**Hand-over after the visit to the housing association**

They fit out rented flats with radio-controlled lights and want a four-button wireless wall switch. Tenants may not drill or touch the mains. It must go on plaster, tile or glass, or lie on a table, and it should be ivory like the sockets beside it.

**What it does**
- Four press areas, each with single, double, triple and long press: 16 commands. Every area springs back.
- Their gateway listens for Bluetooth Low Energy advertising packets, up to 8 m away indoors.
- A press near the outer edge of an area should take 1 to 4 N, with a click that can be felt.

**Limits**
- No larger than the 55 mm square centre plates next to it, and never more than 16 mm off the wall, moving parts included.
- Under 25 g with battery. They post it to tenants, and the 50 g letter rate leaves that much.
- Battery from any supermarket, lasting 18 months at 40 presses a day. Tenants change it themselves, without taking the switch off the wall.
- Children live there: the battery must be out of reach without a tool, in the sense of IEC 62368-1.

**What it must stand**
- 50,000 presses on each area.
- A brief push of 75 N with a stiff finger, anywhere on the face.
- A fall of 1 m onto a hard floor.
- Dry rooms and unheated hallways, -20 to 40 °C. No splash protection is asked for.

**Numbers**
- 100,000 a year.
- Factory cost no more than 4.50 euros with battery, before packaging.

**Who makes it**
A small-appliance firm with its own moulding shop, tool room and assembly lines. Its regular suppliers cover turned parts, springs, die castings, populated circuit boards, stampings, plating, rubber, labels and tapes, printing and standard electronic parts.

## Design

## What the brief comes down to

Depth, battery and price pull against each other. Three load cases size the parts:

- **Normal press:** a few newtons near the edge of an area, 50,000 times.
- **Hard push:** 75 N anywhere. Nearly all of it must reach the wall without passing through a switch's solder joints.
- **Fall from 1 m:** the case stays shut and the cell stays in.

## Which battery fits in 16 mm

Floor, board, keys and tape take up most of the depth, so the cell decides the rest. I count the raised end of a tipped key.

| Battery behind the board | Depth, key tipped | Verdict |
|---|---|---|
| Two AAA, 10.5 mm thick | over 20 mm | also about 23 g of the 25 g allowed |
| CR2450, 5 mm | 16.2 mm | just too deep |
| CR2032, 3.2 mm | 14.4 mm | chosen |

The CR2032, which supermarkets sell, holds about 220 mAh. Sleeping at an estimated 2 µA for 18 months (13,100 h) takes 26 mAh. That leaves 194 mAh / 21,900 presses = 8.9 µAh each, or 10 mA for 3 s. A press should keep the radio awake for well under a second.

Putting the cell in a hole of the board would make the case thinner, which the 16 mm don't call for. The hole would take 333 mm² of board from between the switches, where the radio parts fit, and a board grown to make up for it costs more. So the cell goes behind the board, 4 mm below centre. Its rim ends 15 mm below the board's upper edge, which leaves room for a printed antenna clear of the steel can. That antenna costs nothing beyond the board.

## Four areas from two keys

| Option | For | Against |
|---|---|---|
| Four separate buttons | familiar | four guides and returns; a corner press can jam |
| One plate tipping both ways | one piece | a press between two areas can close two switches |
| Two rockers | one pivot each, one switch under each end | some play at the pivot |

I choose two rockers of 20.55 × 41 mm, each with a groove across its middle. One shape, turned half round, serves left and right, so one moulding covers both. The case comes out 46 mm square.

Each rocker tips on a ridge up to 1.6 mm wide. Two forks snap round the ridge and hold the rocker captive, with 0.15 mm of float.

## A 0.15 mm switch under a 0.7 mm stroke

A tactile switch of 1.5 N gives the click, but its stem moves only 0.15 mm. A rigid post would need a stop set more finely than mouldings allow.

I therefore put silicone domes between posts and switches. Each dome is squeezed 0.3 mm at rest, which centres the rocker, and its cushion stands 0.15 mm clear of the stem. At 3° a skirt on the rocker meets the carrier:

- post stroke: 14 mm × tan 3° = 0.73 mm
- gap plus switch travel: 0.30 mm, reached at 1.2°
- left for the cushion to absorb: 0.43 mm

Silicone keeps its spring at -20 °C.

## Where 75 N goes

On a rocker's end, the push runs through the skirt into the carrier's brim, the board's edge and ribs of the rear cover. On the middle, it goes through the ridge and its two side ribs to a foot of 1.6 × 8 mm, at about 6 MPa. Behind the board it meets a cover rib whose tip is 0.88 × 3.43 mm: 75 N / 3.0 mm² = 25 MPa if that rib takes everything. ABS yields near 40 MPa, so it stands that briefly, but not as a lasting load.

## Shut for a child, open for a tenant

A screw would do, but it adds a piece and a driving step to every case. A hook at the top and a latch at the bottom cost only shape in the tool. Their arms are 1 mm thick and 7.4 mm long, with 0.8 mm barbs. Snapping in strains them 3 × 0.8 × 1 / (2 × 7.4²) = 2.2%. At a cell change the blade pushes lower on the latch, which takes about 2.6%.

Under each barb's square face a 45° step stands 0.25 mm into the frame's ledge. The arm stays bent by that much and draws the case tight, so 0.55 mm of barb remains over the ledge. Creep will slacken the pull, not the lock.

A 2.5 mm blade through a 3 × 1 mm slot in the underside frees the latch. The front then swings off with board and cell, and the cover stays on the wall. A fence on the cover closes the cell's way out; once the cover is off, the cell slides free. The latch is 11 mm wide and the hook's notch 8.6 mm, so the cover fits one way up only.

## Materials and processes

At 100,000 a year steel tools pay. The price aim settles ABS for the case and works: it is moulded in ivory, and tougher PC blends cost more. That it takes the latch's strain repeatedly isn't shown; if the grade's limit is lower, the arm must get thinner.

| Piece | Material | Process | What it asks of the shape |
|---|---|---|---|
| Front frame | ABS | injection moulded | 1° draft; one small slide for the slot |
| Rear cover | ABS | injection moulded, straight pull | a window under each barb |
| Carrier | ABS | injection moulded, studs heat-staked | windows under the lugs, tapered ridge |
| Rocker (2) | ABS | injection moulded, two slides | ribs 0.6 of the plate, cored posts |
| Spring strip (2) | silicone | compression moulded | domes open toward the core |
| Circuit board | FR-4 | etched, routed, reflowed | all reflowed parts on one side, bare gold pad under the cell |
| Cell clip | phosphor bronze, nickel | progressive die, plated | bend radius three thicknesses |
| Adhesive pad | foam tape | die-cut | stock thickness, rounded corners |

The tactile switches, the cell and the electronic parts are bought. I order switches rated for 100,000 presses.

## Building it from the carrier outwards

1. Solder switches, radio parts and clip to the board; load the firmware and test.
2. Lay the strips in the carrier, set the board on its studs and stake them.
3. Slide in the cell.
4. Snap the frame over the carrier's four lugs, then snap on the cover.
5. Press the rockers onto the ridge from the front.
6. Test all four areas, then add the pad.

## Check against the brief

| Target | Verdict |
|---|---|
| Four areas, 16 commands, spring back | met in layout: one switch per area; press types are firmware |
| 55 mm square | met: 46 mm |
| 16 mm off the wall | met: 13.3 mm at rest, 14.4 mm with a rocker tipped |
| 25 g | met by estimate: I aim for 17 g, the pieces add up to nearly 19 g without the radio parts |
| 1 to 4 N near the edge | to be tested, as is the click through the cushion; estimated 2.5 N at the very end |
| 50,000 presses | to be tested; the switch's rating covers the switch, not the domes and forks |
| 75 N push | to be tested |
| 1 m fall | to be tested |
| -20 to 40 °C | to be tested |
| Bluetooth Low Energy, 8 m range | to be tested; the radio parts are still to be chosen and aren't in the model yet |
| 18 months | to be tested; the budget above has room when warm, but the cell's voltage under a radio pulse at -20 °C must be worked out |
| Tool to reach the cell | met in layout; to be tested to the standard |
| No drilling, cell changed on the wall | met in layout: foam pad, cover stays up; the pad's hold on plaster is to be tested; on a table it lies on its back without the pad |
| Ivory | moulded in colour; the shade is to be matched to one of their sockets |
| 4.50 euros | not costed; one rocker shape, snaps, ABS and the printed antenna serve it |

Weak spots I accept, save the first and third, which stay open:

- The domes' preload bows rocker and carrier, so I expect the 0.15 mm rest gap to open to about 0.23 mm. A switch with a long stroke then has little reserve before the stop. I must work that out with the longest stroke and creep, and cut the rest gap if it falls short.
- The press gets heavier toward the groove: 10 mm from the pivot it takes about twice the force at the end.
- The rockers have enough play to brush each other or the collar. If one sticks there, the gaps must grow. The gap at their ends is 0.53 mm at the face.
- The collar is only 1.0 mm thick at the face, and rim and lip overlap at 0.75 and 0.65 mm.
- Gates leave small scars at the rockers' ends and on the underside.
- The clip needs its own die, and its mouth has no flare to guide the cell.

design.py (build123d, millimetres) builds the pieces and their assembly, and ends with product, the parts list, where each made piece names the folder of its shop programs. Its other words: bodies: what moves as one, the first standing still; joins: how the copies of a body hold; joints: a tree, each at 0 in the pose drawn; holds_by: the pair that keeps a setting, or hand, or load; flexible: thin and springy; stops: copies that meet at the end of a range; followers: pushed along until they touch; order: each copy with the way it comes from, and how far; show: about six seconds of the product at work; stands: false if it is held, hung or bolted down; mounted: what a wall, door or bench holds; set: formed after fitting; bends: pressed aside as the other moves; limbs: a latch, tab or flap that bends as part of its piece; yearly: how many are made in a year; spec: the ratings, loads, sizes and flows of such a product.

FILE: design.py
"""Four-button wireless wall switch: two rockers over four tactile switches, run from a coin cell."""
from math import atan, degrees, radians, tan

from build123d import *


# Pieces lie face up: z runs from the case's back to its face, y points to its top.
SIZE, DEPTH, CORNER_R, EDGE_R = 46, 13, 1.6, 0.2
SEAM_Z, SEAM_GAP = 4.8, 0.15
WALL, SIDE_WALL, RIB, ROOT_R, RIB_R = 1.2, 1.5, 0.95, 0.3, 0.2
PLAY, CLEAR, LEAD_IN = 0.2, 0.3, 0.5
DRAFT, SHUT_OFF = 1, 3  # degrees
INSIDE = SIZE - 2 * SIDE_WALL

# Board and cell
BOARD_W, BOARD_L, BOARD_T, BOARD_R, BOARD_Z = 34, 42, 0.8, 1, 5.4
STUDS = [(-14.5, 18), (14.5, 18), (4.5, -15.5)]  # the odd one keys the board
STUD_HOLE, PIN_HOLE, GUIDE_HOLE = 1.8, 1.3, 2.4
CELL_D, CELL_H, CAP_D, CAP_H = 20, 3.2, 17, 0.4  # IEC 60086 CR2032, which may be as thin as 2.9
CELL_SEAT, CELL_Y = 20.6, -4

# Tactile switch
SWITCH_L, SWITCH_W, SWITCH_H, BASE_H = 3, 2.5, 1.6, 1.2
LEAD_SPAN, LEAD_W, LEAD_H = 4, 1.4, 0.15
STEM_D, STEM_H, STEM_BORE, TRAVEL = 1.5, 0.9, 1.6, 0.15
SWITCH_Y, REST_GAP = 14, 0.15

# Carrier
BRIM, DECK, DECK_R, ROOM, ROOM_H = 42.4, 40, 1, 37.4, 1.2
RIDGE_W, CREST_R, KEEL, BEAM_Y, BEAM_H = 1.6, 0.5, 0.3, 3.1, 2.2
DOME_HOLE, FORK_HOLE, FOOT_W, FOOT_L = 7.2, 2.8, 1.6, 8
LUG_Y, LUG_W, LUG_H, LUG_CATCH = 10, 4, 1.4, 0.4
BOSS_D, STUD_D, STUD_L, HEAD_D, HEAD_H, GUIDE_D, GUIDE_H = 2.6, 1.55, 3.6, 2.8, 0.8, 2, 2.2
CARRIER_Z, DECK_H = BOARD_Z + BOARD_T, ROOM_H + WALL
DECK_Z, LUG_Z = CARRIER_Z + DECK_H, DECK_H + PLAY / 2

# Front frame
COLLAR, COLLAR_R, OPENING, OPENING_R = 44, 0.7, 42, 1.4
SHOULDER_Z, CROWN = 8.5, 1.2
NOTCH_W, NOTCH_H, NOTCH_DEPTH = 4.5, 0.9, 0.8
LEDGE, LEDGE_Z, REBATE, LIP_H, KEEPER_Z = DECK + PLAY, DECK_Z - WALL, 44.5, 0.8, 3.4
SLOT_W, SLOT_H, SLOT_Z = 3, 1, 6.8  # for a 2.5 blade, too small for a fingernail
FRAME_STEPS = [(LEDGE, DECK_Z), (INSIDE, LEDGE_Z), (REBATE, SEAM_Z + LIP_H)]  # clear width up to z

# Rocker
SIDE_GAP, END_GAP, ROCKER_R, GROOVE_W = 0.3, 0.5, 1.3, 0.3
PLATE, PLATE_RELIEF, PLATE_RIB, RIB_X, POST_BORE = 1.75, 0.25, 1.05, 3.5, 1
SKIRT_W, SKIRT_L, TILT = 18.8, 39.4, 3
FORK_X, FORK_W, FORK_ROOT, FORK_L, FORK_TIP, PRONG_T = 7, 1.5, 3.6, 4, 1.9, 1
BARB, BARB_LAND, FLOAT = 0.3, 0.15, 0.15
ROCKER_W, ROCKER_L = (OPENING - 3 * SIDE_GAP) / 2, OPENING - 2 * END_GAP
ROCKER_X = (ROCKER_W + SIDE_GAP) / 2
FACE_H = DEPTH - DECK_Z
BACK_H = FACE_H - PLATE
SEAT_H = BACK_H + PLATE_RELIEF
STOP_GAP = SKIRT_L / 2 * tan(radians(TILT))

# Spring strip
STRIP_W, STRIP_T, RELIEF_W, RELIEF_L, VENT_W, VENT_H = 8.4, 1, 5, 20.6, 1, 0.4
DOME_BORE, DOME_D, DOME_RING, WEB_ROOT = 5.4, 6.9, 1.3, 0.75
CUSHION_D, CUSHION_T, PRELOAD = 3, 1.2, 0.3
POST_TIP = SWITCH_H + REST_GAP + CUSHION_T
DOME_H = POST_TIP + PRELOAD
CUSHION_AXIS = PRELOAD / tan(radians(TILT))

# Rear cover
BACK_R = 0.5
FLOOR, PROP_L, STUB_X, STUB_Y, STUB_L, STOP_L, FENCE_H, FENCE_ANGLE = 1.35, 8.4, 7.6, 0.5, 3.5, 3, 2.8, 80
HOOK_W, LATCH_W, HOOK_T, HOOK_HEAD, HOOK_TIP, HOOK_ROOM, WINDOW = 8, 11, 1, 1.6, 0.8, 2.3, 1
CATCH, HOOK_PRELOAD, TAKE_UP, HOOK_ROOM_R = 0.8, 0.25, 0.15, 0.5
PAD, PAD_R, PAD_T, RECESS, RECESS_DEPTH = 34, 3, 0.5, 35, 0.2
RIM_Z, BARB_Z = SEAM_Z - SEAM_GAP, DECK_Z + TAKE_UP

# Cell clip
CLIP_T, CLIP_R, CLIP_SPAN, CLIP_GAP, PIN_Y = 0.3, 0.9, 22.6, 0.3, CELL_Y - 5
BRIDGE_W, BRIDGE_L, LEG_W, PIN_W, PIN_L, PILOT_D = 18, 13, 6, 1, 1.4, 1.5
TONGUE_X, TONGUE_W, TONGUE_L, TONGUE_PRELOAD, SLIT = 4, 3.5, 7, 0.75, 0.5
CLIP_H, PIN_X = CLIP_T + CLIP_GAP + CELL_H, (CLIP_SPAN - CLIP_T) / 2
TONGUE_ANGLE = degrees(atan(CLIP_GAP / TONGUE_L))  # as it sits
TONGUE_FREE = degrees(atan((CLIP_GAP + TONGUE_PRELOAD) / TONGUE_L)) - TONGUE_ANGLE  # so much further without the cell

SWITCHES = [(x, y) for x in (-ROCKER_X, ROCKER_X) for y in (SWITCH_Y, -SWITCH_Y)]
GUIDES = [Pos(0, CELL_Y) * Rot(0, 0, turn) * Pos((CELL_SEAT + GUIDE_D) / 2, 0) for turn in (0, 180, 270)]
LUGS = [Rot(0, 0, turn) * Pos(LEDGE / 2 - PLAY, y) for turn in (0, 180) for y in (-LUG_Y, LUG_Y)]
# A hook at the top and a latch at the bottom; the latch is too wide for the hook's notch, which keys the cover
HOOKS = [(Rot(0, 0, turn) * Pos(LEDGE / 2, 0), width) for turn, width in ((90, HOOK_W), (-90, LATCH_W))]


def drafted_square(size, radius, start, end, angle=DRAFT):
    """A rounded square that has its size at z = start and narrows toward z = end."""
    with BuildPart() as block:
        with BuildSketch(Plane.XY.offset(start)):
            RectangleRounded(size, size, radius)
        extrude(amount=end - start)
        draft(block.faces().filter_by(Plane.XY, reverse=True), Plane.XY.offset(start), angle if end > start else -angle)
    return block.part


def level(builder, z):
    """The largest flat face at height z."""
    return builder.faces().filter_by(Plane.XY).filter_by_position(Axis.Z, z - 0.01, z + 0.01).sort_by(SortBy.AREA)[-1]


def roots(builder, z):
    """The edges round all that stands on that face."""
    return [edge for root in level(builder, z).inner_wires() for edge in root.edges()]


def tooth(outline, width, angle=DRAFT):
    """A hook, lug, keeper or fork with that outline in x and z, which has its width at the first corner"""
    with BuildPart() as prism:
        with BuildSketch(Plane.XZ):
            Polygon(*outline, align=None)
        extrude(amount=width / 2, both=True)
        draft(prism.faces().filter_by(Axis.Y), Plane.XY.offset(outline[0][1]), angle)
    return prism.part


def window(depth, width, z):
    """The room under a barb at height z, open to the back"""
    with BuildPart() as room:
        with BuildSketch(Plane.XY.offset(z)):
            Rectangle(depth, width, align=(Align.MIN, Align.CENTER))
        extrude(amount=-z, taper=-SHUT_OFF)
    return room.part


def hook(width):
    """A hook of the cover, unbent, with x = 0 at the ledge's edge. Its 45 degree step stands HOOK_PRELOAD into the ledge
    and draws the case tight; the square face beyond the step locks"""
    step, top = HOOK_PRELOAD + TAKE_UP, DECK_Z + HOOK_HEAD
    # The arm's outer face carries on from the side of its window
    root, neck = (-depth * tan(radians(SHUT_OFF)) for depth in (BARB_Z - FLOOR, step))
    with BuildPart() as arm:
        add(tooth([(root - HOOK_T, FLOOR), (root, FLOOR), (neck, BARB_Z - step), (step, BARB_Z), (CATCH, BARB_Z),
                   (CATCH, BARB_Z + BARB_LAND), (-PLAY / 2, top), (-PLAY / 2 - HOOK_TIP, top)], width))
        chamfer(level(arm, top).edges().filter_by(Axis.X), LEAD_IN)
    return arm.part


def hook_notches():
    """Where hooks and keepers pass board and carrier, with room for the hooks' heads to bend back"""
    with BuildSketch() as notches:
        for place, width in HOOKS:
            with Locations(place):
                RectangleRounded(2 * HOOK_ROOM, width + 2 * CLEAR, HOOK_ROOM_R)
                RectangleRounded(HOOK_ROOM, width + 4 * CLEAR + 2 * RIB, HOOK_ROOM_R, align=(Align.MIN, Align.CENTER))
    return notches.sketch


def make_front_frame():
    with BuildPart() as frame:
        add(drafted_square(SIZE, CORNER_R, SEAM_Z, DEPTH))
        # Crowned shoulder
        with BuildSketch(Plane.YZ):
            with BuildLine():
                crown = ThreePointArc((-SIZE / 2, SHOULDER_Z), (0, SHOULDER_Z + CROWN), (SIZE / 2, SHOULDER_Z))
                Polyline(crown @ 1, (SIZE / 2, DEPTH), (-SIZE / 2, DEPTH), crown @ 0)
            make_face()
        extrude(amount=SIZE, both=True, mode=Mode.SUBTRACT)
        # Collar round the rockers
        add(drafted_square(COLLAR, COLLAR_R, DEPTH, SHOULDER_Z, -DRAFT))
        shoulder = frame.faces().filter_by(GeomType.CYLINDER).sort_by(SortBy.AREA)[-1]
        fillet(shoulder.edges() + level(frame, DEPTH).edges(), EDGE_R)
        add(drafted_square(OPENING, OPENING_R, DEPTH, DECK_Z), mode=Mode.SUBTRACT)
        # Notch at top centre
        with Locations((0, SIZE / 2, SHOULDER_Z)):
            Box(NOTCH_W, 2 * NOTCH_H, 2 * NOTCH_DEPTH, mode=Mode.SUBTRACT)
        # Ledge for the hooks, room for the carrier's brim and rebate for the cover's lip, with their lead-ins
        for width, z in FRAME_STEPS:
            add(drafted_square(width, COLLAR_R, z, SEAM_Z, -DRAFT), mode=Mode.SUBTRACT)
            fillet(level(frame, z).outer_wire().edges(), ROOT_R)
        for z, lead in ((LEDGE_Z, LEAD_IN), (SEAM_Z, LEAD_IN / 2)):
            chamfer(level(frame, z).inner_wires()[0].edges(), lead)
        # Slot in the underside for the blade that presses the latch
        with Locations((0, -(SIZE + INSIDE) / 4, SLOT_Z)):
            Box(SLOT_W, SIDE_WALL + 2 * CLEAR, SLOT_H, mode=Mode.SUBTRACT)
        # Keepers reach behind the cover's lip, so that the frame can't bow off a hook; they also key the carrier
        face, root, rebate = (INSIDE - LEDGE - PLAY) / 2, LEDGE_Z + LEAD_IN, SEAM_Z + LIP_H
        keeper = tooth([(CLEAR, root), (face - RIB, KEEPER_Z), (face - LEAD_IN, KEEPER_Z), (face, SEAM_Z), (face, rebate),
                        (face + PLAY, rebate), (face + PLAY, root)], RIB, -DRAFT / 2)
        for place, width in HOOKS:
            with Locations(place), GridLocations(0, width + 2 * CLEAR + RIB, 1, 2):
                add(keeper)
    return frame.part


def make_rear_cover():
    with BuildPart() as cover:
        add(drafted_square(SIZE, CORNER_R, RIM_Z, 0))
        fillet(level(cover, 0).edges(), BACK_R)
        # Lip with its lead-in, and hollow
        add(drafted_square(REBATE - PLAY, COLLAR_R, RIM_Z, RIM_Z + LIP_H))
        chamfer(level(cover, RIM_Z + LIP_H).edges(), LEAD_IN / 2)
        add(drafted_square(INSIDE, DECK_R, RIM_Z + LIP_H, FLOOR), mode=Mode.SUBTRACT)
        # Ribs that back the board under the switches, beside the hooks and under the carrier's feet
        with BuildSketch(Plane.XY.offset(FLOOR)):
            for x, length in ((ROCKER_X, PROP_L), (STUB_X, STUB_L)):
                with GridLocations(2 * x, INSIDE + PLAY - length, 2, 2):
                    Rectangle(RIB, length)
            with Locations((-ROCKER_X, STUB_Y), (ROCKER_X, STUB_Y)):
                Rectangle(RIB, STUB_L, align=(Align.CENTER, Align.MIN))
        extrude(amount=BOARD_Z - FLOOR, taper=DRAFT / 2)
        # Stops close behind the carrier's corners and sides, for a hard push there
        with BuildSketch(Plane.XY.offset(FLOOR)), GridLocations(BOARD_W + STOP_L + 4 * PLAY, SKIRT_L / 2 - PLAY, 2, 3):
            Rectangle(STOP_L, RIB)
        extrude(amount=CARRIER_Z - PLAY - FLOOR, taper=DRAFT / 2)
        # Fence with a lead-in, which keeps the CR2032 from sliding out of its clip
        with BuildSketch(Pos(0, CELL_Y, FLOOR) * Rot(0, 0, 90 - FENCE_ANGLE / 2) * Rot(90, 0, 0)) as fence:
            with Locations((CELL_SEAT / 2, 0)):
                Trapezoid(RIB, FENCE_H, 90 - DRAFT / 2, align=Align.MIN)
            chamfer(fence.vertices().group_by(Axis.Y)[-1].sort_by(Axis.X)[0], 2 * PLAY)
        revolve(axis=Axis((0, CELL_Y, FLOOR), (0, 0, 1)), revolution_arc=FENCE_ANGLE)
        fillet(level(cover, FLOOR).edges(), ROOT_R)
        # Hook and latch over their windows
        for place, width in HOOKS:
            add(place * window(WINDOW, width, BARB_Z), mode=Mode.SUBTRACT)
            add(place * hook(width))
            fillet([root for root in level(cover, FLOOR).edges() if abs(root.length - width) < 0.01], 2 * ROOT_R)
        # Recess for the pad
        add(drafted_square(RECESS, PAD_R, 0, RECESS_DEPTH), mode=Mode.SUBTRACT)
    return cover.part


def make_carrier(staked=True):
    """The deck that carries pivot and board; z = 0 lies on the board"""
    with BuildPart() as carrier:
        add(drafted_square(BRIM, DECK_R, 0, ROOM_H))
        add(drafted_square(DECK, DECK_R, ROOM_H, DECK_H))
        add(drafted_square(ROOM, DECK_R, 0, ROOM_H, SHUT_OFF), mode=Mode.SUBTRACT)
        fillet(level(carrier, ROOM_H).edges(), ROOT_R)
        # Openings for the forks, which they guide by the outer sides, and for the domes and the hooks
        with BuildSketch():
            with GridLocations(2 * ROCKER_X, 0, 2, 1), PolarLocations(FORK_X + FORK_W / 2 + PLAY / 4, 2):
                Rectangle(FORK_HOLE, FORK_L + 2 * (BARB + PLAY), align=(Align.MAX, Align.CENTER))
            with Locations(*SWITCHES):
                Circle(DOME_HOLE / 2)
            add(hook_notches())
        extrude(amount=DECK_H, taper=-DRAFT, mode=Mode.SUBTRACT)
        # Ridge on which the rockers tip; with a rib on each side it takes a hard push on their middle to the feet
        with BuildSketch(Plane.XY.offset(ROOM_H)):
            Rectangle(DECK - WALL, RIDGE_W)
        extrude(amount=WALL + SEAT_H - FLOAT, taper=TILT)
        fillet(carrier.faces().sort_by()[-1].edges(), CREST_R)
        with BuildSketch(Plane.XY.offset(DECK_H)), GridLocations(0, 2 * BEAM_Y, 1, 2):
            Rectangle(2 * ROCKER_X + FOOT_W, RIB)
        extrude(amount=BEAM_H, taper=DRAFT / 2)
        # Keels behind the ridge, on which the forks' barbs bear
        with BuildSketch(Plane.XY.offset(ROOM_H)), GridLocations(2 * ROCKER_X, 0, 2, 1), GridLocations(2 * FORK_X, 0, 2, 1):
            Rectangle(FORK_HOLE, RIDGE_W)
        extrude(amount=-KEEL)
        # Lugs that snap over the frame's ledge and keep the works in the frame while the case is open
        nose, top = PLAY + LUG_CATCH, DECK_H + LUG_H
        with Locations(*LUGS):
            add(tooth([(-RIB, DECK_H), (nose, DECK_H), (nose, LUG_Z + BARB_LAND), (-PLAY, top), (PLAY - RIB, top)], LUG_W))
            add(window(BRIM - DECK, LUG_W, LUG_Z), mode=Mode.SUBTRACT)
        # Feet and bosses that stand on the board
        with BuildSketch(Plane.XY.offset(ROOM_H)):
            with GridLocations(2 * ROCKER_X, 0, 2, 1):
                Rectangle(FOOT_W, FOOT_L)
            with Locations(*STUDS):
                Circle(BOSS_D / 2)
        extrude(amount=-ROOM_H, taper=DRAFT)
        # Guides through the board, which keep the cell's can off the clip, and studs that are heat-staked behind it
        stud_l = BOARD_T + HEAD_H if staked else STUD_L
        for places, d, z, length in ((GUIDES, GUIDE_D, ROOM_H, ROOM_H + BOARD_T + GUIDE_H), (STUDS, STUD_D, 0, stud_l)):
            with BuildSketch(Plane.XY.offset(z)), Locations(*places):
                Circle(d / 2)
            extrude(amount=-length, taper=DRAFT / 2)
            chamfer(carrier.edges(Select.LAST).group_by()[0], ROOT_R)
        if staked:
            with BuildSketch(Plane.XY.offset(-BOARD_T)), Locations(*STUDS):
                Circle(HEAD_D / 2)
            extrude(amount=-HEAD_H, taper=DRAFT)
    return carrier.part


def rocker_reliefs():
    """Room in a rocker's back for the carrier's ridge and ribs, and at its inner corners for hook and latch"""
    with BuildPart() as reliefs:
        with BuildSketch(Plane.XY.offset(SEAT_H)):
            Rectangle(2 * ROCKER_W, 2 * (BEAM_Y + CLEAR))
            with Locations((-ROCKER_X, 0)), GridLocations(0, LEDGE, 1, 2):
                Rectangle(LATCH_W, 2 * (HOOK_TIP + CLEAR))
        extrude(amount=-SEAT_H, taper=-45)
    return reliefs.part


def fork_gap():
    """The gap between a fork's prongs, which their barbs narrow behind the keel"""
    side, throat, keel = (RIDGE_W + PLAY) / 2, RIDGE_W / 2 - BARB, -WALL - KEEL
    with BuildSketch(Plane.YZ) as gap:
        Polygon((0, -FORK_TIP), (RIDGE_W / 2, -FORK_TIP), (throat, keel - BARB_LAND), (throat, keel),
                (side, keel), (FORK_L / 2 - PRONG_T, SEAT_H), (0, SEAT_H), align=None)
        mirror(about=Plane.YZ)
        fillet(gap.vertices().group_by(Axis.Y)[-1], ROOT_R)
    return gap.sketch


def make_rocker():
    """The right rocker, about its pivot; turned half round it is the left one."""
    back = Plane.XY.offset(BACK_H)
    with BuildPart() as rocker:
        with BuildSketch(back) as plate:
            Rectangle(ROCKER_W, ROCKER_L)
            fillet(plate.vertices().group_by(Axis.X)[-1], ROCKER_R)
            fillet(plate.vertices().group_by(Axis.X)[0], SIDE_GAP)
        extrude(amount=PLATE, taper=DRAFT)
        fillet(level(rocker, FACE_H).edges(), EDGE_R / 2)
        # V groove between the two press zones
        with BuildSketch(Plane.YZ), Locations((0, FACE_H)):
            RegularPolygon(GROOVE_W / 2, 4)
        extrude(amount=ROCKER_W, both=True, mode=Mode.SUBTRACT)
        # Four ribs stiffen it, and a skirt at each end stops on the carrier; at 0.6 of the plate they leave no sink
        with BuildSketch(back):
            for x in (RIB_X, FORK_X):
                with GridLocations(2 * x, 0, 2, 1):
                    Rectangle(PLATE_RIB, SKIRT_L)
            with GridLocations(0, SKIRT_L - PLATE_RIB, 1, 2):
                Rectangle(SKIRT_W, PLATE_RIB)
        extrude(amount=STOP_GAP - BACK_H)
        # Cored posts that stand on the silicone domes
        with BuildSketch(back), GridLocations(0, 2 * SWITCH_Y, 1, 2):
            Circle(POST_BORE / 2 + RIB)
            Circle(POST_BORE / 2, mode=Mode.SUBTRACT)
        extrude(amount=POST_TIP - DECK_H - BACK_H)
        draft(rocker.faces().filter_by(Plane.XY, reverse=True).filter_by_position(Axis.Z, 0, BACK_H), back, -DRAFT / 2)
        fillet(roots(rocker, BACK_H), RIB_R)
        add(rocker_reliefs(), mode=Mode.SUBTRACT)
        # Forks whose barbs snap behind the ridge; they widen toward the root, so that they bend evenly
        outer, lean = FORK_W / 2, (SEAT_H + FORK_TIP) * tan(radians(DRAFT / 2))
        with PolarLocations(FORK_X, 2):
            add(tooth([(outer, SEAT_H), (outer - FORK_ROOT, SEAT_H), (-outer, -FORK_TIP), (outer - lean, -FORK_TIP)], FORK_L, -DRAFT / 2))
        fillet(roots(rocker, SEAT_H), RIB_R)
        extrude(fork_gap(), ROCKER_W / 2, both=True, mode=Mode.SUBTRACT)
    return rocker.part


def make_spring_strip():
    """Two domes of 60 Shore A silicone, at their free height. Their webs centre and return a rocker;
    their cushions press the switches and take up the rest of the stroke"""
    bore, rim, neck, under = DOME_BORE / 2, DOME_D / 2, CUSHION_D / 2, DOME_H - CUSHION_T
    with BuildPart() as dome:
        with BuildSketch(Plane.XZ):
            Polygon((bore, STRIP_T), (rim, STRIP_T), (rim, DOME_RING), (neck, DOME_H), (0, DOME_H), (0, under),
                    (neck - PLAY, under), (neck, DOME_H - WEB_ROOT), (bore, DOME_RING), align=None)
        revolve()
    with BuildPart() as strip:
        with BuildSketch():
            SlotCenterToCenter(2 * SWITCH_Y, STRIP_W, rotation=90)
            SlotOverall(RELIEF_L, RELIEF_W, rotation=90, mode=Mode.SUBTRACT)  # clears the carrier's foot and guide and the clip's pin
            with GridLocations(0, 2 * SWITCH_Y, 1, 2):
                Circle(bore, mode=Mode.SUBTRACT)
        extrude(amount=STRIP_T)
        with GridLocations(0, 2 * SWITCH_Y, 1, 2):
            add(dome.part)
        # Groove that lets the air out of the domes
        Box(VENT_W, 2 * SWITCH_Y, 2 * VENT_H, mode=Mode.SUBTRACT)
    return strip.part


def make_circuit_board():
    """The bare board; a pad on its back, wider than the cell's cap, is the negative contact"""
    with BuildPart() as board:
        with BuildSketch():
            RectangleRounded(BOARD_W, BOARD_L, BOARD_R)
            add(hook_notches(), mode=Mode.SUBTRACT)
        extrude(amount=BOARD_T)
        for places, d in ((STUDS, STUD_HOLE), (GUIDES, GUIDE_HOLE), ([(-PIN_X, PIN_Y), (PIN_X, PIN_Y)], PIN_HOLE)):
            with Locations(*places):
                Hole(d / 2)
    return board.part

def make_cell_clip():
    """Positive contact: a bridge over the CR2032, whose two tongues press it onto the board.
    It touches only the cell's face, so it doesn't short a reversed one"""
    with BuildPart() as clip:
        # Legs and solder pins, in line with the tongues' tips
        for width, height in ((LEG_W, CLIP_H), (PIN_W, CLIP_H + PIN_L)):
            with BuildSketch(Plane.XZ):
                RectangleRounded(CLIP_SPAN, CLIP_SPAN, CLIP_R + CLIP_T, align=(Align.CENTER, Align.MIN))
                offset(amount=-CLIP_T, mode=Mode.SUBTRACT)
                Rectangle(CLIP_SPAN, 2 * height, mode=Mode.INTERSECT)
            extrude(amount=width / 2, both=True)
        # Bridge with its pilot hole, and the tongues in their windows
        with Locations((0, -LEG_W / 2)):
            Box(BRIDGE_W, BRIDGE_L, CLIP_T, align=(Align.CENTER, Align.MIN, Align.MIN))
        with Locations((0, TONGUE_L / 2)):
            Hole(PILOT_D / 2)
        with BuildSketch() as slits:
            with GridLocations(2 * TONGUE_X, 0, 2, 1), Locations((0, TONGUE_L / 2)):
                Rectangle(TONGUE_W + 2 * SLIT, TONGUE_L + 2 * SLIT)
                with Locations((0, (TONGUE_L + SLIT) / 2)):
                    Rectangle(TONGUE_W, SLIT, mode=Mode.SUBTRACT)
            tips, _, ends = slits.vertices().group_by(Axis.Y)
            fillet(tips + ends, EDGE_R)
        extrude(amount=CLIP_T, mode=Mode.SUBTRACT)
        with GridLocations(2 * TONGUE_X, 0, 2, 1), Locations(Location((0, TONGUE_L, 0), (-TONGUE_ANGLE, 0, 0))):
            Box(TONGUE_W, TONGUE_L, CLIP_T, align=(Align.CENTER, Align.MAX, Align.MIN))
    return clip.part


def make_adhesive_pad():
    """Double-sided foam tape for the wall"""
    with BuildPart() as pad:
        with BuildSketch():
            RectangleRounded(PAD, PAD, PAD_R)
        extrude(amount=PAD_T)
    return pad.part


def make_coin_cell():
    """CR2032, negative cap up"""
    with BuildPart() as cell:
        for d, height in ((CELL_D, CELL_H - CAP_H), (CAP_D, CELL_H)):
            with BuildSketch():
                Circle(d / 2)
            extrude(amount=height)
    return cell.part


def make_switch_base():
    """Body and two leads of a tactile switch"""
    with BuildPart() as base:
        with BuildSketch():
            Rectangle(SWITCH_L, SWITCH_W)
        extrude(amount=BASE_H)
        with BuildSketch():
            Rectangle(LEAD_SPAN, LEAD_W)
        extrude(amount=LEAD_H)
        with Locations((0, 0, SWITCH_H)):
            Hole(STEM_BORE / 2, STEM_H + TRAVEL)
    return base.part


def make_switch_stem():
    """Stem of a tactile switch, which the switch's own spring holds up"""
    with BuildPart() as stem:
        with BuildSketch():
            Circle(STEM_D / 2)
        extrude(amount=-STEM_H)
    return stem.part


if __name__ == "__main__":
    upright = Location((0, 0, SIZE / 2), (90, 0, 0))
    rocker, strip, base, stem = make_rocker(), make_spring_strip(), make_switch_base(), make_switch_stem()
    assembly = Compound(children=[
        upright * make_front_frame(),  # Front frame-1
        upright * make_rear_cover(),  # Rear cover-1
        upright * Pos(0, 0, CARRIER_Z) * make_carrier(),  # Carrier-1
        *[upright * Rot(0, 0, turn) * Pos(ROCKER_X, 0, DECK_Z) * rocker for turn in (180, 0)],  # Rocker
        *[upright * Pos(x, 0, CARRIER_Z) * strip for x in (-ROCKER_X, ROCKER_X)],  # Spring strip
        upright * Pos(0, 0, BOARD_Z) * make_circuit_board(),  # Circuit board-1
        *[upright * Pos(x, y, CARRIER_Z) * base for x, y in SWITCHES],  # Switch base
        *[upright * Pos(x, y, CARRIER_Z + SWITCH_H) * stem for x, y in SWITCHES],  # Switch stem
        upright * Pos(0, PIN_Y, BOARD_Z - CLIP_H) * make_cell_clip(),  # Cell clip-1
        upright * Pos(0, CELL_Y, BOARD_Z - CELL_H) * make_coin_cell(),  # Coin cell-1
        upright * Pos(0, 0, RECESS_DEPTH - PAD_T) * make_adhesive_pad(),  # Adhesive pad-1
    ])

IVORY = "#f1f0e9 plastic"
TACTILE = "tactile switch SMD 3.0 x 2.5 x 1.6, 1.5 N, 12 V 50 mA"
FRONT, BACK = [0, -1, 0], [0, 1, 0]
ROCKERS = {1: "left rocker", 2: "right rocker"}
KEYS = {1: 1, 2: 1, 3: 2, 4: 2}  # the rocker over each switch

product = {
    "name": "Four-button wireless wall switch",
    "yearly": 100000,
    "pieces": {
        "Front frame": {"folder": "front_frame", "material": "ABS", "finish": IVORY},
        "Rear cover": {"folder": "rear_cover", "material": "ABS", "finish": IVORY},
        "Carrier": {"folder": "carrier", "material": "ABS", "finish": IVORY, "set": True},
        "Rocker": {"folder": "rocker", "material": "ABS", "finish": IVORY},
        "Spring strip": {"folder": "spring_strip", "material": "silicone", "finish": "dark grey rubber"},
        "Circuit board": {"folder": "circuit_board", "material": "FR4", "finish": "green plastic"},
        "Cell clip": {"folder": "cell_clip", "material": "phosphor bronze", "finish": "nickel", "flexible": True},
        "Adhesive pad": {"folder": "adhesive_pad", "material": "foam", "finish": "white foam"},
        "Switch base": {"bought": TACTILE, "material": "PA6", "finish": "black plastic", "grams": 0.02},
        "Switch stem": {"bought": TACTILE, "material": "PA6", "finish": "grey plastic", "grams": 0.002},
        "Coin cell": {"bought": "lithium coin cell CR2032 3 V 220 mAh", "material": "stainless steel 430",
                      "finish": "stainless steel", "grams": 3},
    },
    "bodies": {
        "case": ["Rear cover-1"],
        **{name: [f"Rocker-{n}"] for n, name in ROCKERS.items()},
        **{f"stem {k}": [f"Switch stem-{k}"] for k in KEYS},
    },
    "joins": [
        ["Rear cover-1", "Front frame-1", "snap"],
        ["Carrier-1", "Front frame-1", "snap"],
        ["Carrier-1", "Circuit board-1", "stake"],
        ["Cell clip-1", "Circuit board-1", "solder"],
        ["Adhesive pad-1", "Rear cover-1", "glue"],  # the user sticks it on by its own adhesive
        *[[f"Switch base-{k}", "Circuit board-1", "solder"] for k in KEYS],
        *[[f"Rocker-{n}", "Carrier-1", "snap"] for n in ROCKERS],  # captive, but free to rock
    ],
    "joints": [
        # A rocker floats between its barbs and the ridge's crest, and tips on whichever bears, not about one fixed axis
        # Its strip holds it in the middle only: both ends spring back
        *[{"name": name, "type": "hinge", "on": "case", "moves": name, "at": [(-1) ** n * ROCKER_X, -DECK_Z, SIZE / 2],
           "axis": [1, 0, 0], "range": [-TILT, TILT], "holds_by": [f"Spring strip-{n}", f"Rocker-{n}"]}
          for n, name in ROCKERS.items()],
        *[{"name": f"switch {k}", "type": "slide", "on": "case", "moves": f"stem {k}",
           "at": [x, -CARRIER_Z - BASE_H, SIZE / 2 + y], "axis": BACK, "range": [0, TRAVEL]}
          for k, (x, y) in zip(KEYS, SWITCHES)],
    ],
    "stops": [{"joint": name, "at": end, "between": [f"Rocker-{n}", "Carrier-1"]}
              for n, name in ROCKERS.items() for end in (-TILT, TILT)],
    "limbs": [{"name": f"cushion {k}", "of": f"Spring strip-{n}",
               "at": [x, -DECK_Z, SIZE / 2 - CUSHION_AXIS * y / SWITCH_Y], "axis": [-y / SWITCH_Y, 0, 0],
               "box": [[-CUSHION_D / 2, y - CUSHION_D / 2, SWITCH_H], [CUSHION_D / 2, y + CUSHION_D / 2, DOME_H + PLAY]],
               "range": [0, TILT]} for (k, n), (x, y) in zip(KEYS.items(), SWITCHES)],
    "followers": [*[{"joint": f"cushion {k}", "between": [f"cushion {k}", f"Rocker-{n}"], "toward": -1} for k, n in KEYS.items()],
                  *[{"joint": f"switch {k}", "between": [f"Switch stem-{k}", f"cushion {k}"], "toward": -1} for k, n in KEYS.items()]],
    "bends": [*[[f"Spring strip-{n}", f"Rocker-{n}"] for n in ROCKERS],
              *[[f"Spring strip-{n}", f"Switch stem-{k}"] for k, n in KEYS.items()]],
    "order": [
        {"group": "board", "steps": [
            {"put": ["Circuit board-1"]},
            *[{"put": [f"Switch base-{k}", f"Switch stem-{k}"], "from": FRONT, "travel": 5} for k in KEYS],
            {"put": ["Cell clip-1"], "from": BACK, "travel": 10},
        ]},
        {"put": ["Carrier-1"]},
        {"put": ["Spring strip-1", "Spring strip-2"], "from": BACK, "travel": 12},
        {"put": ["@board"], "from": BACK, "travel": 20},
        {"put": ["Coin cell-1"], "from": [0, 0, 1], "travel": 40},
        {"put": ["Front frame-1"], "from": FRONT, "travel": 15},
        {"put": ["Rear cover-1"], "from": BACK, "travel": 30},
        *[{"put": [f"Rocker-{n}"], "from": FRONT, "travel": 30} for n in ROCKERS],
        {"put": ["Adhesive pad-1"], "from": BACK, "travel": 40},
    ],
    "show": [{"move": {name: angle}, "seconds": 0.75} for name in ROCKERS.values() for angle in (-TILT, 0, TILT, 0)],
    "stands": False,
    "mounted": ["Adhesive pad-1"],
    "spec": {
        "size": [SIZE, DEPTH + PAD_T - RECESS_DEPTH, SIZE], "volts": 3, "celsius": [-20, 40], "drop_mm": 1000,
        "grams": 17,
        "work": [{"drive": ROCKERS[n], "by": "finger", "out": f"switch {k}", "travel": TRAVEL, "newtons": 1.5} for k, n in KEYS.items()],
        "loads": [{"on": f"Rocker-{n}", "newtons": 75, "way": BACK} for n in ROCKERS],  # a brief push with a finger's full force
    },
}
